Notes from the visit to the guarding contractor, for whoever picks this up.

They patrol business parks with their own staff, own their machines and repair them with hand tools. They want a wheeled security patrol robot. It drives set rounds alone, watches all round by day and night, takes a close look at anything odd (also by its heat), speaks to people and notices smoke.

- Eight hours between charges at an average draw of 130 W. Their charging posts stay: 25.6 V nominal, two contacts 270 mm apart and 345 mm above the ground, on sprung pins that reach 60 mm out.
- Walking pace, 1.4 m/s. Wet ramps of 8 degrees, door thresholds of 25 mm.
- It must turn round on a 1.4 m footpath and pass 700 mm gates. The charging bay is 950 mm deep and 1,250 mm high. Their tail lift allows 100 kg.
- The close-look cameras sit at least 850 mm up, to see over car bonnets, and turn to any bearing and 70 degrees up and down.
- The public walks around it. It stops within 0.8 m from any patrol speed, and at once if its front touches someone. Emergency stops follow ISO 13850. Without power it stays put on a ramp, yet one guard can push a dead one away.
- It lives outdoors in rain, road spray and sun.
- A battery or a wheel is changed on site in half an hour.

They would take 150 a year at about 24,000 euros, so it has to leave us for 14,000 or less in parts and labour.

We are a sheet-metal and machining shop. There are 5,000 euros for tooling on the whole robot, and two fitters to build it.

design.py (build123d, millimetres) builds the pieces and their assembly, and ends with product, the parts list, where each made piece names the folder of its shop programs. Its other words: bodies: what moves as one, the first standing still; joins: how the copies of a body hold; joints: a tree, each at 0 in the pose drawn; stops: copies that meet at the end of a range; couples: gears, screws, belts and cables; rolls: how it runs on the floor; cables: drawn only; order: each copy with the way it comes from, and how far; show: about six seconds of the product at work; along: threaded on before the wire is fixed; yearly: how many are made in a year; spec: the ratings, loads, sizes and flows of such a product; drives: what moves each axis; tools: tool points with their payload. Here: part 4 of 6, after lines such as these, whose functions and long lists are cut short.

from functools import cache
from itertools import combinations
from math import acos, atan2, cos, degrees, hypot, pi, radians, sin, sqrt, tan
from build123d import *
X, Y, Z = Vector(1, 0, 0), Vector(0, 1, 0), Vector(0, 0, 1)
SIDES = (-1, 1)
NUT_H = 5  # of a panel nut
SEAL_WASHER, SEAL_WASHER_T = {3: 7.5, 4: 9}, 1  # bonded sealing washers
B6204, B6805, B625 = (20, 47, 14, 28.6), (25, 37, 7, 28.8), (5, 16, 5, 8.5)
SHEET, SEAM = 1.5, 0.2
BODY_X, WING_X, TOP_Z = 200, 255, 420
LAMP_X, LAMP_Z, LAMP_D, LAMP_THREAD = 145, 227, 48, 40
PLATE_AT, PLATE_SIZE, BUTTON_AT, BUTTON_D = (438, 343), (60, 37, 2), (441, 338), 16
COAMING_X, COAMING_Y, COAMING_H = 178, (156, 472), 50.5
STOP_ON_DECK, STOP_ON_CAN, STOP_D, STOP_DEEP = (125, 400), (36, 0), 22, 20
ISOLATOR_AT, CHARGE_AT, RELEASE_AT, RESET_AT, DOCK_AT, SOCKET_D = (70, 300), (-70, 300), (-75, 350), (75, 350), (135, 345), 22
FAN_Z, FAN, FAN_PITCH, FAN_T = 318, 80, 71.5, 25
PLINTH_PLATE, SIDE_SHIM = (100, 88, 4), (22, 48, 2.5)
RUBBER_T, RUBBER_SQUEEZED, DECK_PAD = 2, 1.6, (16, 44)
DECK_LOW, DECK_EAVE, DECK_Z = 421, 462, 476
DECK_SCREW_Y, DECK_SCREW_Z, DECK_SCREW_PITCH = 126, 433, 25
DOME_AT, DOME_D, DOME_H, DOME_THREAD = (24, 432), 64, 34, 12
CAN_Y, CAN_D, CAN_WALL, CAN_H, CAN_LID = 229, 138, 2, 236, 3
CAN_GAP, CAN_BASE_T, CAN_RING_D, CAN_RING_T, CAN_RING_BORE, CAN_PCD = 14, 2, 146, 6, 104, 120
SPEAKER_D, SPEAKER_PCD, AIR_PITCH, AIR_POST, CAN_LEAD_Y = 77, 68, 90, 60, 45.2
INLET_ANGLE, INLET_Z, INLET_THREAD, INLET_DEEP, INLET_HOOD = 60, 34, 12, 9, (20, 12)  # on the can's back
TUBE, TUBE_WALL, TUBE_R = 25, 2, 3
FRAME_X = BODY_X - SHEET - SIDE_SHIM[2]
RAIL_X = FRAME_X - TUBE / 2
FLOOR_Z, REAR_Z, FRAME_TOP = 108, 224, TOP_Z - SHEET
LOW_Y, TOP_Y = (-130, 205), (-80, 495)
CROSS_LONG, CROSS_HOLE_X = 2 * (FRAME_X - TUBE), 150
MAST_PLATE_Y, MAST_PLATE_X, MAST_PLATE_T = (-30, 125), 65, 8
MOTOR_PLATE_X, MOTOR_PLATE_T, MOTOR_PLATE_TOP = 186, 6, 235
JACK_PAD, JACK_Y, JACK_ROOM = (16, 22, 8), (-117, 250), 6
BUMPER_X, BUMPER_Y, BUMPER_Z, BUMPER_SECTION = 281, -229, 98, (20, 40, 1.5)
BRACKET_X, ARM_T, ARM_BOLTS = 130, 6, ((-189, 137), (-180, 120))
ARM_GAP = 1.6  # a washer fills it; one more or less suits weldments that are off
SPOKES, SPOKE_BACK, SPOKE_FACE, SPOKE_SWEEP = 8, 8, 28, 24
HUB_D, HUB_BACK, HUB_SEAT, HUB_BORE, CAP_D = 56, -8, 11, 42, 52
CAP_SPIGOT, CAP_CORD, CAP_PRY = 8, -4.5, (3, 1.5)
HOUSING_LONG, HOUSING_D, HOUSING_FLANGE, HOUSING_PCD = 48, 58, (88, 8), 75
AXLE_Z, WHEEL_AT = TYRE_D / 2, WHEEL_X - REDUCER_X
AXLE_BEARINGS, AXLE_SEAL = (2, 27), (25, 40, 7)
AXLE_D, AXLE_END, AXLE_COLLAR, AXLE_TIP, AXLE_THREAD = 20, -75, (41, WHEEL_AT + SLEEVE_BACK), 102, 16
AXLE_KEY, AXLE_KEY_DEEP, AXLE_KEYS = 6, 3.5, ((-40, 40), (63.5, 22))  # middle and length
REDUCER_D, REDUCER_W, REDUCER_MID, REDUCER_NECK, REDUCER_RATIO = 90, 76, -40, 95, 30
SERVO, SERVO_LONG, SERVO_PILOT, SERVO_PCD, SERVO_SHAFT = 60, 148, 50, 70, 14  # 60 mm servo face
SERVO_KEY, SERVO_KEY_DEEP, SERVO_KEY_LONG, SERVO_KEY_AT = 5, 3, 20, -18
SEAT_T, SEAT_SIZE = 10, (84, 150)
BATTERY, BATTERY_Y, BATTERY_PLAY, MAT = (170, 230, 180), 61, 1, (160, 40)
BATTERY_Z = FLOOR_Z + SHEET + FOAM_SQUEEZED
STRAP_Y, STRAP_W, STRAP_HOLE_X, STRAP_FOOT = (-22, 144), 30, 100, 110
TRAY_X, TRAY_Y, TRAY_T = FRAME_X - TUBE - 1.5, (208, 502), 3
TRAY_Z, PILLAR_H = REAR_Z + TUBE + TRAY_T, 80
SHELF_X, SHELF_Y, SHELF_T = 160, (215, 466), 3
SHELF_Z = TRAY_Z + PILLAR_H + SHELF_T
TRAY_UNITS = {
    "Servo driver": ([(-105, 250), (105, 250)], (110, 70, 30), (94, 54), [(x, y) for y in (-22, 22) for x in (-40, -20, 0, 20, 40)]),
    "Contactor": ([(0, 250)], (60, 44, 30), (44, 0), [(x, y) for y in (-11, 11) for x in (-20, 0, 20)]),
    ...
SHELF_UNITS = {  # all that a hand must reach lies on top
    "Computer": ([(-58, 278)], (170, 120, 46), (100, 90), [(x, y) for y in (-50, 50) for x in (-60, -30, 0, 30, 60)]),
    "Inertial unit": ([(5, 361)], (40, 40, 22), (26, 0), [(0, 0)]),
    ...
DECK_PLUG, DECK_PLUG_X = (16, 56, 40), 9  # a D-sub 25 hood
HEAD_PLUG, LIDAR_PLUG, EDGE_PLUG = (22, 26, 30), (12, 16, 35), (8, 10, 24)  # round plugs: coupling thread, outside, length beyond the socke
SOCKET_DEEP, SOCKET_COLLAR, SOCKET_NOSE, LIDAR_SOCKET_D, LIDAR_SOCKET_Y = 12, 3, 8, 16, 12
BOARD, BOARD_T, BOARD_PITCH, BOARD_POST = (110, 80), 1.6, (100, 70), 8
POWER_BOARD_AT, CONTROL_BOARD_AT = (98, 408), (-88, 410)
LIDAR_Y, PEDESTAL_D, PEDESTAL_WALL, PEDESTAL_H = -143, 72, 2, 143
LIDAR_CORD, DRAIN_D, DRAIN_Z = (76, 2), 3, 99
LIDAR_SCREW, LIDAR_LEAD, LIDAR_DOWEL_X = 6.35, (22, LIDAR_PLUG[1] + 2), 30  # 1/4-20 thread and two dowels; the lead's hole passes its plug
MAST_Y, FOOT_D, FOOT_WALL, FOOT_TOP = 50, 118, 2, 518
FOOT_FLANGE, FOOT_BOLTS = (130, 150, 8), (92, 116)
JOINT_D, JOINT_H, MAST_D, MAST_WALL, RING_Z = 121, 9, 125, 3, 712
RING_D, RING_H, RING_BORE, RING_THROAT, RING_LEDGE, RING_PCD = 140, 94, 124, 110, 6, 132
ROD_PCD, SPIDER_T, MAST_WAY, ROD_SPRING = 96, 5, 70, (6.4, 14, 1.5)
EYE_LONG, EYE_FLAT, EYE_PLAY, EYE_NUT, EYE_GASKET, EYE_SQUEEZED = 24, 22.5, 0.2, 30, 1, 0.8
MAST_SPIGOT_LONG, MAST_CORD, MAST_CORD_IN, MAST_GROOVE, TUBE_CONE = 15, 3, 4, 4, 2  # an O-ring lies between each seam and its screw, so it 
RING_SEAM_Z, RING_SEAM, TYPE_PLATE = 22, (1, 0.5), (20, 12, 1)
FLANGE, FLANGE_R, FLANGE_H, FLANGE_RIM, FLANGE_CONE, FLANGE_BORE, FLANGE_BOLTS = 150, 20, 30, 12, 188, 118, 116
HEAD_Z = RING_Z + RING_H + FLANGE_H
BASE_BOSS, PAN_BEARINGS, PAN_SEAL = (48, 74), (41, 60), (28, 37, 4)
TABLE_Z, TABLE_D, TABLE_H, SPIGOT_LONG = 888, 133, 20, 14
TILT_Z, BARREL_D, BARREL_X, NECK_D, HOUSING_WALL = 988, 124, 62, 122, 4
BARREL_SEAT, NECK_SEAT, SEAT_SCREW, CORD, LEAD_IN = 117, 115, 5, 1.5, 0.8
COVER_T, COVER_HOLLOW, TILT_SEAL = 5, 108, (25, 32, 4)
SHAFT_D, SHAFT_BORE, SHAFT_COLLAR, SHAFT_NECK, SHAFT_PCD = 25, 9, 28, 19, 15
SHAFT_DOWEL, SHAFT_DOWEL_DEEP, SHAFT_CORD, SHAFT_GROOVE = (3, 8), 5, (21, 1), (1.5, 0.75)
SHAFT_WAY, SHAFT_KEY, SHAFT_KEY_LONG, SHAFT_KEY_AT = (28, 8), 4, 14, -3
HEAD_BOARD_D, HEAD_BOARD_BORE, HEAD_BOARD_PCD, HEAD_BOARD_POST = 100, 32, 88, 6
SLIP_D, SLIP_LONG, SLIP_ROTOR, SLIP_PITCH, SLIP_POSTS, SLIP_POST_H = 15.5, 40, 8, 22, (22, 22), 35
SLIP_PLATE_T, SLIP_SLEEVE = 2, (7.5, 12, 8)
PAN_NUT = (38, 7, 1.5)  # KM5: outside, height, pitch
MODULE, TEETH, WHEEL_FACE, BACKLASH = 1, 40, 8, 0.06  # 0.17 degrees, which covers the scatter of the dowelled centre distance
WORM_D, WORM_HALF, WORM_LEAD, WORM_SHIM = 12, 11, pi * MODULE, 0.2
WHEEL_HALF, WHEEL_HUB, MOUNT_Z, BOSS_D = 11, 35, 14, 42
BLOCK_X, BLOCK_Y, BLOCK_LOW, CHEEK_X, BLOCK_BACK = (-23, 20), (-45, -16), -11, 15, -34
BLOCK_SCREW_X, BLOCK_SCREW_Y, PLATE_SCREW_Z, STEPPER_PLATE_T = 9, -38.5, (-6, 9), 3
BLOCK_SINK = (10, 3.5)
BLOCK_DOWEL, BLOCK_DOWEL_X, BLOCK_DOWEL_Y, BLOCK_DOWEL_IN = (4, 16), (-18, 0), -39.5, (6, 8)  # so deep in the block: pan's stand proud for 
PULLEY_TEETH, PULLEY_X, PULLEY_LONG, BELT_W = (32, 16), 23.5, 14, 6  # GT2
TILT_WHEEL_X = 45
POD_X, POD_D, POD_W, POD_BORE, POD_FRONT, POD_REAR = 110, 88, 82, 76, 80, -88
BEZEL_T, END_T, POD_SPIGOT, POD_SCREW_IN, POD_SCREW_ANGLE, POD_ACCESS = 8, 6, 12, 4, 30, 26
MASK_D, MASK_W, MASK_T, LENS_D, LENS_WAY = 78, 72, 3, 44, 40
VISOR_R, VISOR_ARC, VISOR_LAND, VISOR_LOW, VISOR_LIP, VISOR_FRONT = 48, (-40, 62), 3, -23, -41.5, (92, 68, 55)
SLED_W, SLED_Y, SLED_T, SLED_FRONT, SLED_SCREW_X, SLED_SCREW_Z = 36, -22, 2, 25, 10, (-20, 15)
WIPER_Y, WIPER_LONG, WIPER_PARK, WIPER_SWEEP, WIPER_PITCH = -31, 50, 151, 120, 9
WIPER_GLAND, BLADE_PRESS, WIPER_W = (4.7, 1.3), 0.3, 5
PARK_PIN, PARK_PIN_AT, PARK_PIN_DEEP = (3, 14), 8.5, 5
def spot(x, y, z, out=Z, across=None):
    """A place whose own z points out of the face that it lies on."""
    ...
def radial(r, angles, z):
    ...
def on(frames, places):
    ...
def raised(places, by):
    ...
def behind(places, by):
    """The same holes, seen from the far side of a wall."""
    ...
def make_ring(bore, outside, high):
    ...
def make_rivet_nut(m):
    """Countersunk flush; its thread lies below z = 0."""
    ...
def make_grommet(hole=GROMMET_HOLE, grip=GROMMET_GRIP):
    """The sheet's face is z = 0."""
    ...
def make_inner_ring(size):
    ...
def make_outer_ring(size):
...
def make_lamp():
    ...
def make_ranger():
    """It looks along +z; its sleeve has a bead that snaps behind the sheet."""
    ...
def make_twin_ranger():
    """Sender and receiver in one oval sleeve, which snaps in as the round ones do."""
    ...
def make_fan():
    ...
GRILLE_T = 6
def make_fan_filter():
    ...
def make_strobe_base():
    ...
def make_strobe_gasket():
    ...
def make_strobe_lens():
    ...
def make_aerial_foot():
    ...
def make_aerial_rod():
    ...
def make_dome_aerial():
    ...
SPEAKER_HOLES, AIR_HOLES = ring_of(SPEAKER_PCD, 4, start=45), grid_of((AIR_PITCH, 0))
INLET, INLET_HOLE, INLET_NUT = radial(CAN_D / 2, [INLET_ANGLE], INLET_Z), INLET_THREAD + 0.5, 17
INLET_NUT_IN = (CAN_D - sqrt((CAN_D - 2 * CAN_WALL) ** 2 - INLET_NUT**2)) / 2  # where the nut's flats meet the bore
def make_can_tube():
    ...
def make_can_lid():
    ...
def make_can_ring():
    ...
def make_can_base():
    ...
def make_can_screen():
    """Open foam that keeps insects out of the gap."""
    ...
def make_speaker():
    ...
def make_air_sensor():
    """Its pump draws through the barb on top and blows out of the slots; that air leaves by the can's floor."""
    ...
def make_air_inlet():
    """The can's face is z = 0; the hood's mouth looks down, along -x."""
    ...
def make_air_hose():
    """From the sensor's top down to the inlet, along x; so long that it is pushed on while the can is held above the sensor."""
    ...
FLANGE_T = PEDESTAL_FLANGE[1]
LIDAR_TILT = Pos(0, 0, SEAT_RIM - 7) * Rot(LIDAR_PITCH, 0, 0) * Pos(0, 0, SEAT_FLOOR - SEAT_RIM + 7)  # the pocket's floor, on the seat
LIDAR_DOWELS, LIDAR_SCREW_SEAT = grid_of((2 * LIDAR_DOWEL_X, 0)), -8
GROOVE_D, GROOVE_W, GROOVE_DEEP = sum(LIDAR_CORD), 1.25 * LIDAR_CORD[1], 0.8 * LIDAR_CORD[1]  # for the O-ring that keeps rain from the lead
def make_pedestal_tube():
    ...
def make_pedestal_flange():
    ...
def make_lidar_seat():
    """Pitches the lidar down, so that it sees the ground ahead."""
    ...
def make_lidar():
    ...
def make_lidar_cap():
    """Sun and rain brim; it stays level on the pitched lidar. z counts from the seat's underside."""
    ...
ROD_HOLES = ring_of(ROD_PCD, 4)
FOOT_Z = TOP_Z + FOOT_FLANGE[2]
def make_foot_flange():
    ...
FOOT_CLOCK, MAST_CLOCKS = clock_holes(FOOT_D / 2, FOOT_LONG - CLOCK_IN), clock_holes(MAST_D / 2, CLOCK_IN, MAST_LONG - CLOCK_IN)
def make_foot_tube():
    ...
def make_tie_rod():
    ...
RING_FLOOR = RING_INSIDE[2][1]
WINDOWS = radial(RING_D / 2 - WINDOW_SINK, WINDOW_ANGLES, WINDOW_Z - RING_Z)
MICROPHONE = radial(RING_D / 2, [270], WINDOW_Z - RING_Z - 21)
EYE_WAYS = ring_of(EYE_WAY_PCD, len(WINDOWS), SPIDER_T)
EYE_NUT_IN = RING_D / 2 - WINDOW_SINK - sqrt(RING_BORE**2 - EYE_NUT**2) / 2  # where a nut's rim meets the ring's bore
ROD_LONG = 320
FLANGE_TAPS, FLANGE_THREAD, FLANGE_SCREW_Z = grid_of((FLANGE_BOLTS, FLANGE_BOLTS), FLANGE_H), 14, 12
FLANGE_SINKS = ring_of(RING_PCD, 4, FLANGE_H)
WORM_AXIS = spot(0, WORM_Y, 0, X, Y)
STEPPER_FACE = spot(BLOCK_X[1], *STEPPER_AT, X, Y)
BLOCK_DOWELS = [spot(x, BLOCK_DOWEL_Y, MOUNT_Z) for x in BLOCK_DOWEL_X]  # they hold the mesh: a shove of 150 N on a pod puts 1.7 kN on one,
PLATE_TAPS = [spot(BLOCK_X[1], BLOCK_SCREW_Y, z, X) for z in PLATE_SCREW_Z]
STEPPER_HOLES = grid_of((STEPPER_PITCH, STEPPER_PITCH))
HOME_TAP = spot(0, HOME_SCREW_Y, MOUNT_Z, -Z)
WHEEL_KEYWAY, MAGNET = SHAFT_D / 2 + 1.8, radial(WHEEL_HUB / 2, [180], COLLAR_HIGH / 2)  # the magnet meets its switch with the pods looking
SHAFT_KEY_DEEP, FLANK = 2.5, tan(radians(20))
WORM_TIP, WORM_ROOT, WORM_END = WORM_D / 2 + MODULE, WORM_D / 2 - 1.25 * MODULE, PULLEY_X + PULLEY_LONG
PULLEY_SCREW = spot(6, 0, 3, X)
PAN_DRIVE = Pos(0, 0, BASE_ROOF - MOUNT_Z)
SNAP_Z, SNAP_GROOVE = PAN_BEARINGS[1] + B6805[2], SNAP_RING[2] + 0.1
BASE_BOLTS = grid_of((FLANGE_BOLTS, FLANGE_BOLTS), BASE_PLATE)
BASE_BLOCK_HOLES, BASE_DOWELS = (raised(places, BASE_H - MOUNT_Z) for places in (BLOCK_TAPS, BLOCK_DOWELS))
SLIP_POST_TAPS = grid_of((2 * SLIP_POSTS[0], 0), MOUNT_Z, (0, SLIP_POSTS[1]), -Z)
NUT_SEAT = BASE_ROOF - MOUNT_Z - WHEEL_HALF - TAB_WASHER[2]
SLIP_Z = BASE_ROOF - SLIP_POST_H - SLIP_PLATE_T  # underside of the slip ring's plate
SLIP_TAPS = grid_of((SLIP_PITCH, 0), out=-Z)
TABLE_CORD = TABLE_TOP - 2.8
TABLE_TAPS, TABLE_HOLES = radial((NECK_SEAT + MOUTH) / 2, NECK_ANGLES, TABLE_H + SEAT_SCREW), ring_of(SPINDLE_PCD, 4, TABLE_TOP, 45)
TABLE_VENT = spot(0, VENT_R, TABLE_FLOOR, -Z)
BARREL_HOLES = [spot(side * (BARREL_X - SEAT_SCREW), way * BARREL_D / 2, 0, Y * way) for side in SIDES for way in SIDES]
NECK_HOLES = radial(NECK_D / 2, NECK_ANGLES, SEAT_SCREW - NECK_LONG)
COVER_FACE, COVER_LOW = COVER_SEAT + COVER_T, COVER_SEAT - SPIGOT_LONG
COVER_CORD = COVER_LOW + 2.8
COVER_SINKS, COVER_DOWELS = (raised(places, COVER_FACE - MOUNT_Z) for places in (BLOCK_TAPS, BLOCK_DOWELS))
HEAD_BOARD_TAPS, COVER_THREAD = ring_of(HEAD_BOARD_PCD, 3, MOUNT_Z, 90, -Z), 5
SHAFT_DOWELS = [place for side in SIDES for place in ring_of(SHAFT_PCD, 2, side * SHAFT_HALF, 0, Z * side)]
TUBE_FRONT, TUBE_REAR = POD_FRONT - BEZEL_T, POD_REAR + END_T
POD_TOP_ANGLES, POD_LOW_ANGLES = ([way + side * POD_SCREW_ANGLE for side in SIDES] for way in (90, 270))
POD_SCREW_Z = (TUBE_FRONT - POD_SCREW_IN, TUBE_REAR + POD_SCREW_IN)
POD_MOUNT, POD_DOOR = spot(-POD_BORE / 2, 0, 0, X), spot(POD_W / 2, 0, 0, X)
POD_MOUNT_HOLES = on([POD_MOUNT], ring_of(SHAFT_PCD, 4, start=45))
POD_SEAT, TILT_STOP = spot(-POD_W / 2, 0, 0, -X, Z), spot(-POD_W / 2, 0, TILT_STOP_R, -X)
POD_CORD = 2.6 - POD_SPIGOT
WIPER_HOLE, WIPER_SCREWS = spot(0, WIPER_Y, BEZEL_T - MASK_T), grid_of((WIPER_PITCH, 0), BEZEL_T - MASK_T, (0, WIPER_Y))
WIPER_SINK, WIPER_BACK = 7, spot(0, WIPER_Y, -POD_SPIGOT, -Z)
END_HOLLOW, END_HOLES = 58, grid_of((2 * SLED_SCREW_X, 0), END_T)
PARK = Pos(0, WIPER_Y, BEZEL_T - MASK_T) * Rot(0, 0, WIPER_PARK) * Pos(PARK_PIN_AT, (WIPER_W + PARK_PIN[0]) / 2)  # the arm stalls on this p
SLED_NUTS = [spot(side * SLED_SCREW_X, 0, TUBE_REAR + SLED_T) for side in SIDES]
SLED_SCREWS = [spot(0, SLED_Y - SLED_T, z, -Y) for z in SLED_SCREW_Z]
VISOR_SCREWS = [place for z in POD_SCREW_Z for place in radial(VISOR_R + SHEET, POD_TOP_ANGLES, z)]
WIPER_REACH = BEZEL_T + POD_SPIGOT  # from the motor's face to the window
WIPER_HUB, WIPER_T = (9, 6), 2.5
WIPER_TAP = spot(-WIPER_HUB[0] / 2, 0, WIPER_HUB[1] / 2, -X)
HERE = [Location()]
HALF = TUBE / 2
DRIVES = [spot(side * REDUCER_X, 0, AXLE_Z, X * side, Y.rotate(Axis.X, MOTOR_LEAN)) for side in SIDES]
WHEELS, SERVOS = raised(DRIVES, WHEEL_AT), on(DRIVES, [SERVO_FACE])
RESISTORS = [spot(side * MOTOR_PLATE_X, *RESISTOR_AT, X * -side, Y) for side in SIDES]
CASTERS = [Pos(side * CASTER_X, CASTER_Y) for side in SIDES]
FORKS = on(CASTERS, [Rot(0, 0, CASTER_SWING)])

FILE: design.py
BUMPER = [Pos(0, BUMPER_Y, BUMPER_Z)]
STRAPS = [Pos(0, y, FLOOR_Z + SHEET) for y in STRAP_Y]
BUTTON = [spot(-BODY_X - PLATE_SIZE[2], *BUTTON_AT, -X)]
CAN_FLOOR = [CAN * Pos(0, 0, CAN_GAP + CAN_BASE_T)]
AIR_INLET = on(raised(CAN_FLOOR, CAN_RING_T), INLET)
STROBE_FOOT = raised([STROBE], RUBBER_SQUEEZED)
SEAT = [PEDESTAL * Pos(0, 0, PEDESTAL_H)]
LIDAR = on(SEAT, [LIDAR_TILT])
RING, FLANGE_AT, HEAD, TABLE, TEE = ([Pos(0, MAST_Y, z)] for z in (RING_Z, RING_Z + RING_H, HEAD_Z, TABLE_Z, TILT_Z))
CLOCKS = on([Pos(0, MAST_Y, FOOT_Z)], FOOT_CLOCK) + on([Pos(0, MAST_Y, FOOT_TOP + JOINT_H)], MAST_CLOCKS)
HEAD_SOCKET, LIDAR_SOCKET = raised(RING, RING_FLOOR + SPIDER_T), [PEDESTAL * Pos(0, LIDAR_SOCKET_Y, -SHEET)]
WORM_DRIVES = on(HEAD, [PAN_DRIVE]) + [spot(-TILT_WHEEL_X, MAST_Y, TILT_Z, -X, -Y)]  # pan, tilt
COVERS = [WORM_DRIVES[1], spot(TILT_WHEEL_X, MAST_Y, TILT_Z, X, Y)]
SHAFT = [spot(0, MAST_Y, TILT_Z, -X, -Y)]
BLOCK_SEATS = on(HEAD, BASE_BLOCK_HOLES) + raised(on(COVERS[:1], COVER_SINKS), -BLOCK_SINK[1])
WORMS, STEPPERS = on(WORM_DRIVES, [WORM_AXIS]), on(WORM_DRIVES, [STEPPER_FACE])
HOME_COLLARS = raised(WORM_DRIVES, -WHEEL_HALF)
PULLEYS = raised(WORMS, PULLEY_X) + raised(STEPPERS, PULLEY_X - BLOCK_X[1])
HEAD_BOARD = behind(raised(COVERS[1:], MOUNT_Z), HEAD_BOARD_POST)
PODS = [spot(side * POD_X, MAST_Y, TILT_Z, -Y, X) for side in SIDES]
POD_TUBES = [PODS[0] * Rot(0, 0, 180), PODS[1]]
BEZELS, END_CAPS = raised(PODS, TUBE_FRONT), behind(raised(PODS, TUBE_REAR), 0)
WIPER = [PODS[0] * Pos(0, WIPER_Y, TUBE_FRONT - POD_SPIGOT)]
WIPER_ARM = behind(on(WIPER, [Pos(0, 0, WIPER_REACH + WIPER_HUB[1] + 0.5) * Rot(0, 0, WIPER_PARK)]), 0)
BOARDS = [Pos(*at, SHELF_Z) for at in (POWER_BOARD_AT, CONTROL_BOARD_AT)]
O_RINGS = {"Neck O-ring": (NECK_SEAT - 2 * CORD, CORD), "Cover O-ring": (BARREL_SEAT - 2 * CORD, CORD), "Pod O-ring": (POD_BORE - 2 * CORD, CORD), "Cap O-ring": (HUB_BORE - 2 * CORD, CORD),
           "Shaft O-ring": SHAFT_CORD, "Lidar O-ring": LIDAR_CORD, "Wiper O-ring": (3, 1),
           "Foot O-ring": (FOOT_D - 2 * (FOOT_WALL + MAST_CORD), MAST_CORD), "Mast O-ring": (MAST_D - 2 * (MAST_WALL + MAST_CORD), MAST_CORD)}


def side_view(x):
    return spot(x, 0, 0, X, Y)


def panel_nuts(places, wall=SHEET):
    return behind(places, wall)


AT = {
    "Low rail": [spot(side * RAIL_X, LOW_Y[0], FLOOR_Z + HALF, Y, -X) for side in SIDES],
    "Cross tube": [spot(-CROSS_LONG / 2, y, FLOOR_Z + HALF, X, Y) for y in (LOW_Y[0] + HALF, LOW_Y[1] - HALF)]
                  + [spot(-CROSS_LONG / 2, y, REAR_Z + HALF, X, -Y) for y in TRAY_CROSS_Y]
                  + [spot(-CROSS_LONG / 2, y, FRAME_TOP - HALF, X, Y) for y in (MAST_PLATE_Y[0] - HALF, MAST_PLATE_Y[1] + HALF, TOP_Y[1] - HALF)],
    "Post": [Pos(side * RAIL_X, y, FLOOR_Z + TUBE) for y in (TOP_Y[0] + HALF, LOW_Y[1] - HALF) for side in SIDES],
    "Rear rail": [spot(side * RAIL_X, LOW_Y[1], REAR_Z + HALF, Y, -X) for side in SIDES],
    "Rear post": [spot(side * RAIL_X, TOP_Y[1] - HALF, REAR_Z, Z, Y * side) for side in SIDES],
    "Top rail": [spot(side * RAIL_X, TOP_Y[0], FRAME_TOP - HALF, Y, X) for side in SIDES],
    "Motor plate": [side_view(x) * Pos(0, AXLE_Z) for x in (-MOTOR_PLATE_X - MOTOR_PLATE_T, MOTOR_PLATE_X)],
    "Caster seat": raised(CASTERS, REAR_Z - SEAT_T),
    "Mast plate": [Pos(0, MAST_Y, FRAME_TOP)],
    "Bumper bracket": [side_view(side * BRACKET_X - ARM_T / 2) for side in SIDES],
    "Jack pad": [Pos(side * RAIL_X, y, z) for y, z in zip(JACK_Y, (FLOOR_Z, REAR_Z)) for side in SIDES],
    "Rivet nut": raised(FLOOR_SCREWS + TOP_SCREWS, -SHEET) + raised(TRAY_SCREWS, REAR_Z + TUBE),
    "Small rivet nut": [spot(side * FRAME_X, y, z, X * side) for side in SIDES for y, z in SIDE_SCREWS],
    "Floor pan": HERE,
    "Floor screw": FLOOR_SCREWS,
    "Battery tray": [Pos(0, BATTERY_Y, FLOOR_Z)],
    "Battery mat": STRAPS,
    "Battery": [Pos(0, BATTERY_Y, BATTERY_Z)],
    "Pole boot": on([Pos(0, BATTERY_Y, BATTERY_Z)], POLES),
    "Battery strap": STRAPS,
    "Strap nut": on(STRAPS, STRAP_NUTS),
    "Strap screw": STRAP_SCREWS,

    "Axle housing": DRIVES,
    "Axle bearing inner": on(DRIVES, [Pos(0, 0, z) for z in AXLE_BEARINGS]),
    "Axle bearing outer": on(DRIVES, [Pos(0, 0, z) for z in AXLE_BEARINGS]),
    "Axle inner spacer": raised(DRIVES, AXLE_BEARINGS[0] + B6204[2]),
    "Axle outer spacer": raised(DRIVES, AXLE_BEARINGS[0] + B6204[2]),
    "Axle seal": raised(DRIVES, HOUSING_LONG - AXLE_SEAL[2]),
    "Axle": DRIVES,
    "Reducer key": on(DRIVES, [Pos(AXLE_D / 2 - AXLE_KEY_DEEP, 0, AXLE_KEYS[0][0])]),
    "Wheel key": on(DRIVES, [Pos(AXLE_D / 2 - AXLE_KEY_DEEP, 0, AXLE_KEYS[1][0])]),
    "Reducer case": DRIVES,
    "Reducer output": DRIVES,
    "Reducer input": SERVOS,
    "Servo case": SERVOS,
    "Servo rotor": SERVOS,
    "Servo key": on(SERVOS, [Pos(SERVO_SHAFT / 2 - SERVO_KEY_DEEP, 0, SERVO_KEY_AT)]),
    "Servo screw": on(SERVOS, raised(SERVO_HOLES, SERVO_EAR)),
    "Housing screw": raised(on(DRIVES, HOUSING_HOLES), MOTOR_PLATE_T),
    "Brake resistor": RESISTORS,
    "Resistor screw": raised(on(RESISTORS, RESISTOR_HOLES), MOTOR_PLATE_T),
    "Axle washer": behind(DRIVES, REDUCER_W + 1),
    "Axle screw": behind(DRIVES, REDUCER_W + 4),
    "Wheel hub": WHEELS,
    "Wheel shield": raised(WHEELS, SLEEVE_FACE),
    "Hub screw": on(WHEELS, SLEEVE_SINKS),
    "Rim": WHEELS,
    "Valve": on(WHEELS, VALVE),
    "Tyre": WHEELS,
    "Wheel washer": raised(WHEELS, HUB_SEAT),
    "Wheel nut": raised(WHEELS, HUB_SEAT + 3),
    "Hub cap": raised(WHEELS, SPOKE_FACE),
    "Cap O-ring": raised(WHEELS, SPOKE_FACE + CAP_CORD),

    "Caster plate": CASTERS,
    "Caster fork": FORKS,
    "Caster hub": on(FORKS, [CASTER_AXLE]),
    "Caster tyre": on(FORKS, [CASTER_AXLE]),
    "Caster washer": on(CASTERS, CASTER_BOLTS),
    "Caster bolt": raised(on(CASTERS, CASTER_BOLTS), 1.6),

    "Power tray": [Pos(0, 0, TRAY_Z)],
    "Shelf": [Pos(0, 0, SHELF_Z)],
    **{name: unit_places(TRAY_UNITS, TRAY_Z, name) for name in TRAY_UNITS},
    **{name: unit_places(SHELF_UNITS, SHELF_Z, name) for name in SHELF_UNITS},
    "Battery plug": unit_places(SHELF_UNITS, SHELF_Z + SHELF_UNITS["Battery socket"][1][2], "Battery socket"),
    "Deck plug": on(unit_places(SHELF_UNITS, SHELF_Z + SHELF_UNITS["Deck socket"][1][2], "Deck socket"), [Pos(DECK_PLUG_X, 0)]),
    "Tray unit screw": unit_screws(TRAY_UNITS, TRAY_Z - TRAY_T),
    "Shelf unit screw": unit_screws(SHELF_UNITS, SHELF_Z - SHELF_T),
    "Tray screw": raised(TRAY_SCREWS, TRAY_Z),
    "Pillar": raised(PILLAR_HOLES, TRAY_Z),
    "Pillar screw": behind(raised(PILLAR_HOLES, TRAY_Z), TRAY_T) + raised(PILLAR_HOLES, SHELF_Z),
    "Board post": on(BOARDS, BOARD_HOLES),
    "Post screw": behind(on(BOARDS, BOARD_HOLES), SHELF_T),
    "Power board": raised(BOARDS[:1], BOARD_POST),
    "Control board": raised(BOARDS[1:], BOARD_POST),
    "Board screw": raised(on(BOARDS, BOARD_HOLES), BOARD_POST + BOARD_T),

    "Hood": HERE,
    "Right side": [side_view(-BODY_X)],
    "Left side": [side_view(BODY_X - SHEET)],
    "Tail": HERE,
    "Plinth": HERE,
    "Plinth plate": raised([PEDESTAL], -SHEET),
    "Ranger bridge": HERE,
    "Baffle": HERE,
    "Nose seal": [Pos(0, 0, FLOOR_Z + TUBE)],
    "Tray seal": [Pos(0, 0, REAR_Z + TUBE)],
    "Coaming": [Pos(0, sum(COAMING_Y) / 2, TOP_Z) * Rot(0, 0, turn) for turn in (0, 180)],
    "Deck bracket": DECK_BRACKETS,
    "Deck pad": on(DECK_BRACKETS, [spot(0, 0, DECK_SCREW_Z - TOP_Z, X, Z)]),
    "Deck nut": behind(on(DECK_BRACKETS, DECK_BRACKET_HOLES), SHEET),
    "Top screw": TOP_SCREWS,
    "Side shim": [spot(side * FRAME_X, *SIDE_SCREWS[1], X * side, Y) for side in SIDES],
    "Side screw": [spot(side * BODY_X, y, z, X * side) for side in SIDES for y, z in SIDE_SCREWS],
    "Ranger": BRIDGE_RANGERS + REAR_RANGERS,
    "Twin ranger": TWINS,
    "Head lamp": LAMPS,
    "Lamp nut": panel_nuts(LAMPS),
    "Switch plate": [side_view(-BODY_X - PLATE_SIZE[2]) * Pos(*BUTTON_AT)],
    "Power button": BUTTON,
    "Stop button": STOPS,
    "Stop contacts": STOPS,
    "Isolator": TAIL_FITTINGS[:1],
    "Charge socket": TAIL_FITTINGS[1:2],
    "Brake release": TAIL_FITTINGS[2:3],
    "Reset button": TAIL_FITTINGS[3:4],
    "Dock contact": DOCKS,
    "Panel nut": panel_nuts(STOPS[:1]) + panel_nuts(STOPS[1:], CAN_LID) + panel_nuts(TAIL_FITTINGS),
    "Small panel nut": panel_nuts(BUTTON, SHEET + PLATE_SIZE[2]) + panel_nuts([AERIAL]),
    "Fan": raised([on_tail(0, FAN_Z)], -SHEET),
    "Fan filter": [on_tail(0, FAN_Z)],
    "Fan screw": on([on_tail(0, FAN_Z)], raised(FAN_HOLES, GRILLE_T)),
    "Fan nut": behind(on([on_tail(0, FAN_Z)], FAN_HOLES), SHEET + FAN_T),

    "Bumper rail": BUMPER,
    "Bumper arm": [side_view(side * (BRACKET_X + ARM_T + ARM_GAP) - ARM_T / 2) for side in SIDES],
    "Bumper washer": [spot(side * (BRACKET_X + ARM_T / 2), y, z, X * side) for y, z in ARM_BOLTS for side in SIDES],
    "Rail plug": on(BUMPER, [spot(side * BUMPER_X, 0, 0, X * side, Y) for side in SIDES]),
    "Safety edge": on(BUMPER, [Pos(0, -BUMPER_SECTION[0] / 2)]),
    "Edge plug": on(BUMPER, [Pos(0, -BUMPER_SECTION[0] / 2) * STRIP_SOCKET]),
    "Edge screw": raised(on(BUMPER, BUMPER_HOLES), BUMPER_SECTION[2] - BUMPER_SECTION[0]),
    "Grommet": on(BUMPER, [BUMPER_LEAD]) + BAFFLE_HOLES + [STROBE] + on([CAN] + CAN_FLOOR, CAN_LEADS),
    "Bumper bolt": [spot(side * (BRACKET_X - ARM_T / 2), y, z, X * -side) for side in SIDES for y, z in ARM_BOLTS],

    "Deck": HERE,
    "Hatch gasket": [Pos(0, sum(COAMING_Y) / 2, DECK_Z - SHEET)],
    "Deck screw": DECK_SCREWS,
    "Strobe gasket": [STROBE],
    "Strobe base": STROBE_FOOT,
    "Strobe lens": STROBE_FOOT,
    "Strobe screw": behind(on([STROBE], STROBE_HOLES), SHEET),
    "Aerial foot": [AERIAL],
    "Aerial rod": [AERIAL],
    "Dome aerial": [DOME],
    "Dome nut": panel_nuts([DOME]),
    "Can base": CAN_FLOOR,
    "Can ring": CAN_FLOOR,
    "Can tube": raised(CAN_FLOOR, CAN_RING_T),
    "Can lid": raised(CAN_FLOOR, CAN_RING_T + CAN_H),
    "Can spacer": on([CAN], CAN_HOLES),
    "Can screen": [CAN],
    "Can screw": behind(on([CAN], CAN_HOLES), SHEET),
    "Speaker": CAN_FLOOR,
    "Air post": on(CAN_FLOOR, AIR_HOLES),
    "Air sensor": raised(CAN_FLOOR, AIR_POST),
    "Air inlet": AIR_INLET,
    "Inlet nut": panel_nuts(AIR_INLET, INLET_NUT_IN),
    "Air hose": on(CAN_FLOOR, [Rot(0, 0, INLET_ANGLE)]),
    "Speaker screw": behind(on(CAN_FLOOR, SPEAKER_HOLES + AIR_HOLES), CAN_BASE_T) + raised(on(CAN_FLOOR, AIR_HOLES), AIR_POST + 3),

    "Pedestal flange": [PEDESTAL, PEDESTAL * Pos(0, 0, PEDESTAL_H - FLANGE_T)],
    "Pedestal tube": raised([PEDESTAL], FLANGE_T),
    "Pedestal screw": raised(on([PEDESTAL], PEDESTAL_HOLES), FLANGE_T) + behind(on(SEAT, PEDESTAL_HOLES), FLANGE_T),
    "Lidar seat": SEAT,
    "Lidar dowel": raised(on(LIDAR, LIDAR_DOWELS), -6),
    "Lidar O-ring": raised(LIDAR, LIDAR_CORD[1] / 2 - GROOVE_DEEP),
    "Lidar": LIDAR,
    "Lidar screw": behind(LIDAR, -LIDAR_SCREW_SEAT),
    "Lidar cap": SEAT,
    "Lidar socket": LIDAR_SOCKET,
    "Lidar socket nut": panel_nuts(LIDAR_SOCKET, PLINTH_PLATE[2]),
    "Lidar plug": on(LIDAR_SOCKET, [SOCKET_FACE]),

    "Foot flange": [MAST],
    "Foot tube": [Pos(0, MAST_Y, FOOT_Z)],
    "Foot screw": raised(on([MAST], MAST_PLATE_HOLES), FOOT_FLANGE[2]),
    "Tie rod": raised(on([MAST], ROD_HOLES), ROD_LONG + 0.5),
    "Mast joint": [Pos(0, MAST_Y, FOOT_TOP)],
    "Mast tube": [Pos(0, MAST_Y, FOOT_TOP + JOINT_H)],
    "Camera ring": RING,
    "Mast dam": [Pos(0, MAST_Y, FOOT_Z)],
    "Foot O-ring": [Pos(0, MAST_Y, FOOT_TOP - MAST_CORD_IN)],
    "Mast O-ring": [Pos(0, MAST_Y, z) for z in (FOOT_TOP + JOINT_H + MAST_CORD_IN, RING_Z - MAST_CORD_IN)],
    "Clock washer": CLOCKS,
    "Clock screw": raised(CLOCKS, SEAL_WASHER_T),
    "Eye gasket": on(RING, WINDOWS),
    "Ring camera": raised(on(RING, WINDOWS[1::2]), EYE_SQUEEZED),
    "Ring lamp": raised(on(RING, WINDOWS[::2]), EYE_SQUEEZED),
    "Eye nut": behind(on(RING, WINDOWS), EYE_NUT_IN),
    "Microphone": raised(on(RING, MICROPHONE), -9),
    "Rod plate": raised(RING, RING_FLOOR),
    "Ring grommet": on(raised(RING, RING_FLOOR), EYE_WAYS),
    "Rod spring": raised(on(RING, ROD_HOLES), RING_FLOOR + SPIDER_T),
    "Rod nut": raised(on(RING, ROD_HOLES), RING_FLOOR + SPIDER_T + ROD_SPRING[2]),
    "Head flange": FLANGE_AT,
    "Type plate": [spot(0, MAST_Y - FLANGE / 2, HEAD_Z - TYPE_PLATE[1] / 2 - 0.5, -Y, X)],
    "Head socket": HEAD_SOCKET,
    "Head socket nut": panel_nuts(HEAD_SOCKET, SPIDER_T),
    "Head plug": on(HEAD_SOCKET, [SOCKET_FACE]),
    "Flange screw": raised(on(FLANGE_AT, FLANGE_SINKS), FLANGE_SCREW_Z - FLANGE_H),
    "Head washer": on(HEAD, BASE_BOLTS),
    "Head screw": raised(on(HEAD, BASE_BOLTS), 1.6),

    "Worm block": WORM_DRIVES,
    "Worm": WORMS,
    "Worm shim": raised(WORMS, -BLOCK_X[1] - WORM_SHIM),
    "Worm bearing inner": on(WORMS, [Pos(0, 0, -BLOCK_X[1]), Pos(0, 0, CHEEK_X)]),
    "Worm bearing outer": on(WORMS, [Pos(0, 0, -BLOCK_X[1]), Pos(0, 0, CHEEK_X)]),
    "Stepper plate": on(WORM_DRIVES, [side_view(BLOCK_X[1])]),
    "Plate screw": raised(on(WORM_DRIVES, PLATE_TAPS), STEPPER_PLATE_T),
    "Stepper case": STEPPERS,
    "Stepper rotor": STEPPERS,
    "Stepper screw": raised(on(STEPPERS, STEPPER_HOLES), STEPPER_PLATE_T),
    "Worm pulley": PULLEYS[:2],
    "Motor pulley": PULLEYS[2:],
    "Pulley screw": on(PULLEYS, [PULLEY_SCREW]),
    "Belt": on(WORM_DRIVES, [side_view(WORM_END - BELT_W - 1)]),
    "Block dowel": [drive * place for drive, deep in zip(WORM_DRIVES, BLOCK_DOWEL_IN) for place in raised(BLOCK_DOWELS, -deep)],
    "Block washer": BLOCK_SEATS,
    "Block screw": raised(BLOCK_SEATS, SEAL_WASHER_T),
    "Worm wheel": WORM_DRIVES,
    "Worm wheel key": on(WORM_DRIVES, [Pos(SHAFT_D / 2 - SHAFT_KEY_DEEP, 0, SHAFT_KEY_AT)]),
    "Worm wheel spacer": raised(WORM_DRIVES, WHEEL_FACE / 2),
    "Home collar": HOME_COLLARS,
    "Home magnet": raised(on(HOME_COLLARS, MAGNET), -2.1),
    "Home switch": WORM_DRIVES,
    "Home screw": raised(on(WORM_DRIVES, [HOME_TAP]), 4),

    "Pan base": HEAD,
    "Head bearing inner": on(HEAD, [Pos(0, 0, z) for z in PAN_BEARINGS]) + raised(COVERS, WHEEL_HALF),
    "Head bearing outer": on(HEAD, [Pos(0, 0, z) for z in PAN_BEARINGS]) + raised(COVERS, WHEEL_HALF),
    "Pan inner spacer": raised(HEAD, PAN_BEARINGS[0] + B6805[2]),
    "Pan outer spacer": raised(HEAD, PAN_BEARINGS[0] + B6805[2]),
    "Snap ring": raised(HEAD, SNAP_Z),
    "Pan seal": raised(HEAD, BASE_BOSS[1] - PAN_SEAL[2]),
    "Pan spindle": HEAD,
    "Tab washer": raised(HEAD, NUT_SEAT),
    "Pan nut": raised(HEAD, NUT_SEAT - PAN_NUT[1]),
    "Slip ring post": on(WORM_DRIVES[:1], SLIP_POST_TAPS),
    "Slip ring plate": raised(HEAD, SLIP_Z),
    "Slip plate screw": raised(on(WORM_DRIVES[:1], SLIP_POST_TAPS), SLIP_POST_H + SLIP_PLATE_T),
    "Slip ring case": raised(HEAD, SLIP_Z),
    "Slip ring rotor": raised(HEAD, SLIP_Z + 10.1),
    "Slip ring sleeve": raised(HEAD, SLIP_Z + SLIP_LONG + 2),
    "Slip ring screw": raised(on(raised(HEAD, SLIP_Z), SLIP_TAPS), 2),
    "Pan table": TABLE,
    "Head vent": on(TABLE, [TABLE_VENT]),
    "Table screw": on(TABLE, TABLE_HOLES),
    "Neck O-ring": raised(TABLE, TABLE_CORD),
    "Tee housing": TEE,
    "Housing seat screw": on(TEE, NECK_HOLES + BARREL_HOLES),
    "Drive cover": COVERS[:1],
    "Board cover": COVERS[1:],
    "Cover O-ring": raised(COVERS, COVER_CORD),
    "Tilt seal": raised(COVERS, COVER_FACE - TILT_SEAL[2]),
    "Tilt shaft": SHAFT,
    "Shaft dowel": raised(on(SHAFT, SHAFT_DOWELS), -SHAFT_DOWEL_DEEP),
    "Head board post": on(COVERS[1:], HEAD_BOARD_TAPS),
    "Head board": on(HEAD_BOARD, [Rot(0, 0, 180)]),
    "Head board screw": raised(on(COVERS[1:], HEAD_BOARD_TAPS), HEAD_BOARD_POST + BOARD_T),

    "Pod tube": POD_TUBES,
    "Pod screw": on(POD_TUBES, POD_MOUNT_HOLES),
    "Shaft O-ring": raised(on(POD_TUBES, [POD_SEAT]), SHAFT_CORD[1] / 2 - SHAFT_GROOVE[1]),
    "Stop screw": on(POD_TUBES, [TILT_STOP]),
    "Door plug": on(POD_TUBES, [POD_DOOR]),
    "Bezel": BEZELS,
    "End cap": END_CAPS,
    "Pod O-ring": raised(BEZELS + END_CAPS, POD_CORD),
    "Camera mask": raised(PODS[:1], POD_FRONT - MASK_T),
    "Thermal mask": raised(PODS[1:], POD_FRONT - MASK_T),
    "Camera window": raised(PODS[:1], POD_FRONT - MASK_T),
    "Thermal window": raised(PODS[1:], POD_FRONT - MASK_T),
    "Sled": PODS,
    "Sled nut": on(PODS, SLED_NUTS),
    "Sled washer": on(END_CAPS, END_HOLES),
    "Sled screw": raised(on(END_CAPS, END_HOLES), SEAL_WASHER_T),
    "Desiccant": on(PODS, [Pos(0, SLED_Y, TUBE_REAR + 8)]),
    "Zoom camera": PODS[:1],
    "Thermal camera": PODS[1:],
    "Lens collar": raised(PODS, TUBE_FRONT - 8),
    "Camera screw": on(PODS, SLED_SCREWS),
    "Lid screw": on(PODS, [place for z in POD_SCREW_Z for place in radial(POD_D / 2, POD_LOW_ANGLES, z)]),

    "Visor spacer": raised(on(PODS, VISOR_SCREWS), POD_D / 2 - VISOR_R - SHEET),
    "Right visor": PODS[:1],
    "Left visor": PODS[1:],
    "Visor screw": on(PODS, VISOR_SCREWS),
    "Wiper O-ring": raised(WIPER, WIPER_GLAND[1] / 2),
    "Wiper motor": WIPER,
    "Wiper shaft": on(WIPER, [Rot(0, 0, WIPER_PARK + 180)]),
    "Wiper screw": raised(on(BEZELS[:1], WIPER_SCREWS), -WIPER_SINK),
    "Wiper arm": WIPER_ARM,
    "Wiper blade": WIPER_ARM,
    "Park pin": raised(on(BEZELS[:1], [PARK]), -PARK_PIN_DEEP),
    "Arm screw": raised(on(WIPER_ARM, [WIPER_TAP]), -0.5),
}

SCREWS = {  # standard, thread, length; all go in with medium threadlocker, which seals a thread in a wall; a plain hole into mast or head has a sealing washer
    "Floor screw": ("ISO7380", 5, 10), "Strap screw": ("ISO7380", 5, 10), "Tray screw": ("ISO7380", 5, 10), "Top screw": ("ISO7380", 5, 10), "Pillar screw": ("ISO7380", 5, 10),
    "Servo screw": ("ISO4762", 5, 16), "Housing screw": ("ISO7380", 6, 25), "Axle screw": ("ISO4017", 8, 20), "Caster bolt": ("ISO4017", 8, 16), "Bumper bolt": ("ISO4017", 6, 16),
    "Tray unit screw": ("ISO7380", 4, 8), "Shelf unit screw": ("ISO7380", 4, 8), "Side screw": ("ISO7380", 4, 10), "Deck screw": ("ISO7380", 4, 10), "Strobe screw": ("ISO7380", 4, 10),
    "Speaker screw": ("ISO7380", 4, 8), "Housing seat screw": ("ISO7380", 4, 8), "Fan screw": ("ISO7380", 4, 40), "Edge screw": ("ISO7380", 5, 8), "Can screw": ("ISO7380", 5, 25),
    "Post screw": ("ISO7380", 3, 6), "Board screw": ("ISO7380", 3, 5), "Head board screw": ("ISO7380", 3, 5), "Slip plate screw": ("ISO7380", 3, 6), "Camera screw": ("ISO7380", 3, 6),
    "Pedestal screw": ("ISO4762", 4, 10), "Table screw": ("ISO4762", 4, 10), "Flange screw": ("ISO4762", 4, 20), "Foot screw": ("ISO7380", 8, 20), "Head screw": ("ISO4762", 6, 25),
    "Plate screw": ("ISO4762", 3, 8), "Stepper screw": ("ISO4762", 3, 6), "Home screw": ("ISO4762", 3, 8), "Pod screw": ("ISO4762", 3, 10), "Block screw": ("ISO7380", 4, 16),
    "Sled screw": ("ISO7380", 3, 12), "Lid screw": ("ISO7380", 3, 10), "Visor screw": ("ISO7380", 3, 16), "Slip ring screw": ("ISO4762", 2, 4), "Wiper screw": ("ISO4762", 1.6, 12),
    "Pulley screw": ("ISO4026", 3, 4), "Arm screw": ("ISO4026", 2, 3), "Hub screw": ("ISO10642", 6, 20), "Resistor screw": ("ISO7380", 4, 12), "Clock screw": ("ISO7380", 3, 10), "Stop screw": ("ISO4762", 4, 5),
}

if __name__ == "__main__":
    assembly = Compound(children=[
        *[at * make_low_rail() for at in AT["Low rail"]],  # Low rail
        *[at * make_cross_tube() for at in AT["Cross tube"]],  # Cross tube
        *[at * make_post() for at in AT["Post"]],  # Post
        *[at * make_rear_rail() for at in AT["Rear rail"]],  # Rear rail
        *[at * make_rear_post() for at in AT["Rear post"]],  # Rear post
        *[at * make_top_rail() for at in AT["Top rail"]],  # Top rail
        *[at * make_motor_plate() for at in AT["Motor plate"]],  # Motor plate
        *[at * make_caster_seat() for at in AT["Caster seat"]],  # Caster seat
        AT["Mast plate"][0] * make_mast_plate(),  # Mast plate-1
        *[at * make_bumper_bracket() for at in AT["Bumper bracket"]],  # Bumper bracket
        *[at * make_jack_pad() for at in AT["Jack pad"]],  # Jack pad
        *[at * make_rivet_nut(5) for at in AT["Rivet nut"]],  # Rivet nut
        *[at * make_rivet_nut(4) for at in AT["Small rivet nut"]],  # Small rivet nut
        AT["Floor pan"][0] * make_floor_pan(),  # Floor pan-1
        *[at * make_screw(*SCREWS["Floor screw"]) for at in AT["Floor screw"]],  # Floor screw
        AT["Battery tray"][0] * make_battery_tray(),  # Battery tray-1
        *[at * make_battery_mat() for at in AT["Battery mat"]],  # Battery mat
        AT["Battery"][0] * make_battery(),  # Battery-1
        *[at * make_pole_boot() for at in AT["Pole boot"]],  # Pole boot
        *[at * make_battery_strap() for at in AT["Battery strap"]],  # Battery strap
        *[at * make_clinch_nut(5) for at in AT["Strap nut"]],  # Strap nut
        *[at * make_screw(*SCREWS["Strap screw"]) for at in AT["Strap screw"]],  # Strap screw
        *[at * make_axle_housing() for at in AT["Axle housing"]],  # Axle housing
        *[at * make_inner_ring(B6204) for at in AT["Axle bearing inner"]],  # Axle bearing inner
        *[at * make_outer_ring(B6204) for at in AT["Axle bearing outer"]],  # Axle bearing outer
        *[at * make_axle_inner_spacer() for at in AT["Axle inner spacer"]],  # Axle inner spacer
        *[at * make_axle_outer_spacer() for at in AT["Axle outer spacer"]],  # Axle outer spacer
        *[at * make_lip_seal(*AXLE_SEAL) for at in AT["Axle seal"]],  # Axle seal
        *[at * make_axle() for at in AT["Axle"]],  # Axle
        *[at * make_key(AXLE_KEY, AXLE_KEYS[0][1]) for at in AT["Reducer key"]],  # Reducer key
        *[at * make_key(AXLE_KEY, AXLE_KEYS[1][1]) for at in AT["Wheel key"]],  # Wheel key
        *[at * make_reducer_case() for at in AT["Reducer case"]],  # Reducer case
        *[at * make_reducer_output() for at in AT["Reducer output"]],  # Reducer output
        *[at * make_reducer_input() for at in AT["Reducer input"]],  # Reducer input
        *[at * make_servo_case() for at in AT["Servo case"]],  # Servo case
        *[at * make_servo_rotor() for at in AT["Servo rotor"]],  # Servo rotor
        *[at * make_key(SERVO_KEY, SERVO_KEY_LONG) for at in AT["Servo key"]],  # Servo key
        *[at * make_screw(*SCREWS["Servo screw"]) for at in AT["Servo screw"]],  # Servo screw
        *[at * make_screw(*SCREWS["Housing screw"]) for at in AT["Housing screw"]],  # Housing screw
        *[at * make_brake_resistor() for at in AT["Brake resistor"]],  # Brake resistor
        *[at * make_screw(*SCREWS["Resistor screw"]) for at in AT["Resistor screw"]],  # Resistor screw
        *[at * make_ring(9, 28, 3) for at in AT["Axle washer"]],  # Axle washer
        *[at * make_screw(*SCREWS["Axle screw"]) for at in AT["Axle screw"]],  # Axle screw
        *[at * make_wheel_hub() for at in AT["Wheel hub"]],  # Wheel hub
        *[at * make_wheel_shield() for at in AT["Wheel shield"]],  # Wheel shield
        *[at * make_rim() for at in AT["Rim"]],  # Rim
        *[at * make_screw(*SCREWS["Hub screw"]) for at in AT["Hub screw"]],  # Hub screw
        *[at * make_valve() for at in AT["Valve"]],  # Valve
        *[at * make_tyre() for at in AT["Tyre"]],  # Tyre
        *[at * make_ring(17, 30, 3) for at in AT["Wheel washer"]],  # Wheel washer
        *[at * make_nut(AXLE_THREAD, 24, 14.8, 4.8) for at in AT["Wheel nut"]],  # Wheel nut
        *[at * make_hub_cap() for at in AT["Hub cap"]],  # Hub cap
        *[at * make_o_ring(*O_RINGS["Cap O-ring"]) for at in AT["Cap O-ring"]],  # Cap O-ring
        *[at * make_caster_plate() for at in AT["Caster plate"]],  # Caster plate
        *[at * make_caster_fork() for at in AT["Caster fork"]],  # Caster fork
        *[at * make_caster_hub() for at in AT["Caster hub"]],  # Caster hub
        *[at * make_caster_tyre() for at in AT["Caster tyre"]],  # Caster tyre
        *[at * make_ring(8.4, 16, 1.6) for at in AT["Caster washer"]],  # Caster washer
        *[at * make_screw(*SCREWS["Caster bolt"]) for at in AT["Caster bolt"]],  # Caster bolt
        AT["Power tray"][0] * make_power_tray(),  # Power tray-1
        AT["Shelf"][0] * make_shelf(),  # Shelf-1
        *[at * make_unit("Servo driver", fins=9) for at in AT["Servo driver"]],  # Servo driver
        AT["Contactor"][0] * make_unit("Contactor"),  # Contactor-1
        AT["Converter"][0] * make_unit("Converter", fins=7),  # Converter-1
        AT["Safety relay"][0] * make_unit("Safety relay"),  # Safety relay-1
        AT["Edge relay"][0] * make_unit("Edge relay"),  # Edge relay-1
        AT["Standby pack"][0] * make_unit("Standby pack"),  # Standby pack-1
        AT["Load fuses"][0] * make_unit("Load fuses"),  # Load fuses-1
        AT["Main fuse"][0] * make_unit("Main fuse"),  # Main fuse-1
        AT["Computer"][0] * make_unit("Computer", fins=17),  # Computer-1
        AT["Network switch"][0] * make_unit("Network switch"),  # Network switch-1
        AT["Router"][0] * make_unit("Router"),  # Router-1
        AT["Inertial unit"][0] * make_unit("Inertial unit"),  # Inertial unit-1
        AT["Amplifier"][0] * make_unit("Amplifier"),  # Amplifier-1
        AT["Precharger"][0] * make_unit("Precharger"),  # Precharger-1
        AT["Charge guard"][0] * make_unit("Charge guard"),  # Charge guard-1
        AT["Battery socket"][0] * make_unit("Battery socket"),  # Battery socket-1
        AT["Battery plug"][0] * make_battery_plug(),  # Battery plug-1
        AT["Deck socket"][0] * make_unit("Deck socket"),  # Deck socket-1
        AT["Deck plug"][0] * make_deck_plug(),  # Deck plug-1
        *[at * make_screw(*SCREWS["Tray unit screw"]) for at in AT["Tray unit screw"]],  # Tray unit screw
        *[at * make_screw(*SCREWS["Shelf unit screw"]) for at in AT["Shelf unit screw"]],  # Shelf unit screw
        *[at * make_screw(*SCREWS["Tray screw"]) for at in AT["Tray screw"]],  # Tray screw
        *[at * make_nut(5, 8, PILLAR_H) for at in AT["Pillar"]],  # Pillar
        *[at * make_screw(*SCREWS["Pillar screw"]) for at in AT["Pillar screw"]],  # Pillar screw
        *[at * make_nut(3, 5.5, BOARD_POST) for at in AT["Board post"]],  # Board post
        *[at * make_screw(*SCREWS["Post screw"]) for at in AT["Post screw"]],  # Post screw
        AT["Power board"][0] * make_power_board(),  # Power board-1
        AT["Control board"][0] * make_control_board(),  # Control board-1
        *[at * make_screw(*SCREWS["Board screw"]) for at in AT["Board screw"]],  # Board screw
        AT["Hood"][0] * make_hood(),  # Hood-1
        AT["Right side"][0] * make_right_side(),  # Right side-1
        AT["Left side"][0] * make_left_side(),  # Left side-1
        AT["Tail"][0] * make_tail(),  # Tail-1
        AT["Plinth"][0] * make_plinth(),  # Plinth-1
        AT["Plinth plate"][0] * make_plinth_plate(),  # Plinth plate-1
        AT["Ranger bridge"][0] * make_ranger_bridge(),  # Ranger bridge-1
        AT["Baffle"][0] * make_baffle(),  # Baffle-1
        AT["Nose seal"][0] * make_nose_seal(),  # Nose seal-1
        AT["Tray seal"][0] * make_tray_seal(),  # Tray seal-1
        *[at * make_coaming() for at in AT["Coaming"]],  # Coaming
        *[at * make_deck_bracket() for at in AT["Deck bracket"]],  # Deck bracket
        *[at * make_deck_pad() for at in AT["Deck pad"]],  # Deck pad
        *[at * make_clinch_nut(4) for at in AT["Deck nut"]],  # Deck nut
        *[at * make_screw(*SCREWS["Top screw"]) for at in AT["Top screw"]],  # Top screw
        *[at * make_side_shim() for at in AT["Side shim"]],  # Side shim
        *[at * make_screw(*SCREWS["Side screw"]) for at in AT["Side screw"]],  # Side screw
        *[at * make_ranger() for at in AT["Ranger"]],  # Ranger
        *[at * make_twin_ranger() for at in AT["Twin ranger"]],  # Twin ranger
        *[at * make_lamp() for at in AT["Head lamp"]],  # Head lamp
        *[at * make_nut(LAMP_THREAD, 46, NUT_H) for at in AT["Lamp nut"]],  # Lamp nut
        AT["Switch plate"][0] * make_switch_plate(),  # Switch plate-1
        AT["Power button"][0] * make_panel_part(BUTTON_D, (18, 1.5), 24, (12, 1)),  # Power button-1
        *[at * make_stop_button() for at in AT["Stop button"]],  # Stop button
        *[at * make_stop_contacts() for at in AT["Stop contacts"]],  # Stop contacts
        AT["Isolator"][0] * make_panel_part(SOCKET_D, (40, 8), 32, (26, 16)),  # Isolator-1
        AT["Charge socket"][0] * make_panel_part(SOCKET_D, (30, 4), 24, (26, 10)),  # Charge socket-1
        AT["Brake release"][0] * make_panel_part(SOCKET_D, (30, 4), 24, (20, 10)),  # Brake release-1
        AT["Reset button"][0] * make_panel_part(SOCKET_D, (30, 4), 24, (20, 2)),  # Reset button-1
        *[at * make_panel_part(SOCKET_D, (50, 8), 14) for at in AT["Dock contact"]],  # Dock contact
        *[at * make_nut(STOP_D, 27, NUT_H) for at in AT["Panel nut"]],  # Panel nut
        *[at * make_nut(BUTTON_D, 19, NUT_H) for at in AT["Small panel nut"]],  # Small panel nut
        AT["Fan"][0] * make_fan(),  # Fan-1
        AT["Fan filter"][0] * make_fan_filter(),  # Fan filter-1
        *[at * make_screw(*SCREWS["Fan screw"]) for at in AT["Fan screw"]],  # Fan screw
        *[at * make_nut(4, 7, 3.2, 1.8) for at in AT["Fan nut"]],  # Fan nut
        AT["Bumper rail"][0] * make_bumper_rail(),  # Bumper rail-1
        *[at * make_bumper_arm() for at in AT["Bumper arm"]],  # Bumper arm
        *[at * make_ring(6.4, 12, ARM_GAP) for at in AT["Bumper washer"]],  # Bumper washer
        *[at * make_rail_plug() for at in AT["Rail plug"]],  # Rail plug
        AT["Safety edge"][0] * make_safety_edge(),  # Safety edge-1
        AT["Edge plug"][0] * make_round_plug(*EDGE_PLUG),  # Edge plug-1
        *[at * make_screw(*SCREWS["Edge screw"]) for at in AT["Edge screw"]],  # Edge screw
        *[at * make_grommet() for at in AT["Grommet"]],  # Grommet
        *[at * make_screw(*SCREWS["Bumper bolt"]) for at in AT["Bumper bolt"]],  # Bumper bolt
        AT["Deck"][0] * make_deck(),  # Deck-1
        AT["Hatch gasket"][0] * make_hatch_gasket(),  # Hatch gasket-1
        *[at * make_screw(*SCREWS["Deck screw"]) for at in AT["Deck screw"]],  # Deck screw
        AT["Strobe gasket"][0] * make_strobe_gasket(),  # Strobe gasket-1
        AT["Strobe base"][0] * make_strobe_base(),  # Strobe base-1
        AT["Strobe lens"][0] * make_strobe_lens(),  # Strobe lens-1
        *[at * make_screw(*SCREWS["Strobe screw"]) for at in AT["Strobe screw"]],  # Strobe screw
        AT["Aerial foot"][0] * make_aerial_foot(),  # Aerial foot-1
        AT["Aerial rod"][0] * make_aerial_rod(),  # Aerial rod-1
        AT["Dome aerial"][0] * make_dome_aerial(),  # Dome aerial-1
        AT["Dome nut"][0] * make_nut(DOME_THREAD, 17, NUT_H),  # Dome nut-1
        AT["Can base"][0] * make_can_base(),  # Can base-1
        AT["Can ring"][0] * make_can_ring(),  # Can ring-1
        AT["Can tube"][0] * make_can_tube(),  # Can tube-1
        AT["Can lid"][0] * make_can_lid(),  # Can lid-1
        *[at * make_ring(5.3, 8, CAN_GAP) for at in AT["Can spacer"]],  # Can spacer
        AT["Can screen"][0] * make_can_screen(),  # Can screen-1
        *[at * make_screw(*SCREWS["Can screw"]) for at in AT["Can screw"]],  # Can screw
        AT["Speaker"][0] * make_speaker(),  # Speaker-1
        *[at * make_nut(4, 7, AIR_POST) for at in AT["Air post"]],  # Air post
        AT["Air sensor"][0] * make_air_sensor(),  # Air sensor-1
        AT["Air inlet"][0] * make_air_inlet(),  # Air inlet-1
        AT["Inlet nut"][0] * make_nut(INLET_THREAD, INLET_NUT, NUT_H),  # Inlet nut-1
        AT["Air hose"][0] * make_air_hose(),  # Air hose-1
        *[at * make_screw(*SCREWS["Speaker screw"]) for at in AT["Speaker screw"]],  # Speaker screw
        *[at * make_pedestal_flange() for at in AT["Pedestal flange"]],  # Pedestal flange
        AT["Pedestal tube"][0] * make_pedestal_tube(),  # Pedestal tube-1
        *[at * make_screw(*SCREWS["Pedestal screw"]) for at in AT["Pedestal screw"]],  # Pedestal screw
        AT["Lidar seat"][0] * make_lidar_seat(),  # Lidar seat-1
        *[at * make_disc(4, 10) for at in AT["Lidar dowel"]],  # Lidar dowel
        AT["Lidar O-ring"][0] * make_o_ring(*O_RINGS["Lidar O-ring"]),  # Lidar O-ring-1
        AT["Lidar"][0] * make_lidar(),  # Lidar-1
        AT["Lidar screw"][0] * make_screw("ISO4762", LIDAR_SCREW, 16),  # Lidar screw-1
        AT["Lidar cap"][0] * make_lidar_cap(),  # Lidar cap-1
        AT["Lidar socket"][0] * make_round_socket(LIDAR_SOCKET_D, LIDAR_PLUG[0]),  # Lidar socket-1
        AT["Lidar socket nut"][0] * make_nut(LIDAR_SOCKET_D, 19, NUT_H),  # Lidar socket nut-1
        AT["Lidar plug"][0] * make_round_plug(*LIDAR_PLUG),  # Lidar plug-1
        AT["Foot flange"][0] * make_foot_flange(),  # Foot flange-1
        AT["Foot tube"][0] * make_foot_tube(),  # Foot tube-1
        *[at * make_screw(*SCREWS["Foot screw"]) for at in AT["Foot screw"]],  # Foot screw
        *[at * make_tie_rod() for at in AT["Tie rod"]],  # Tie rod
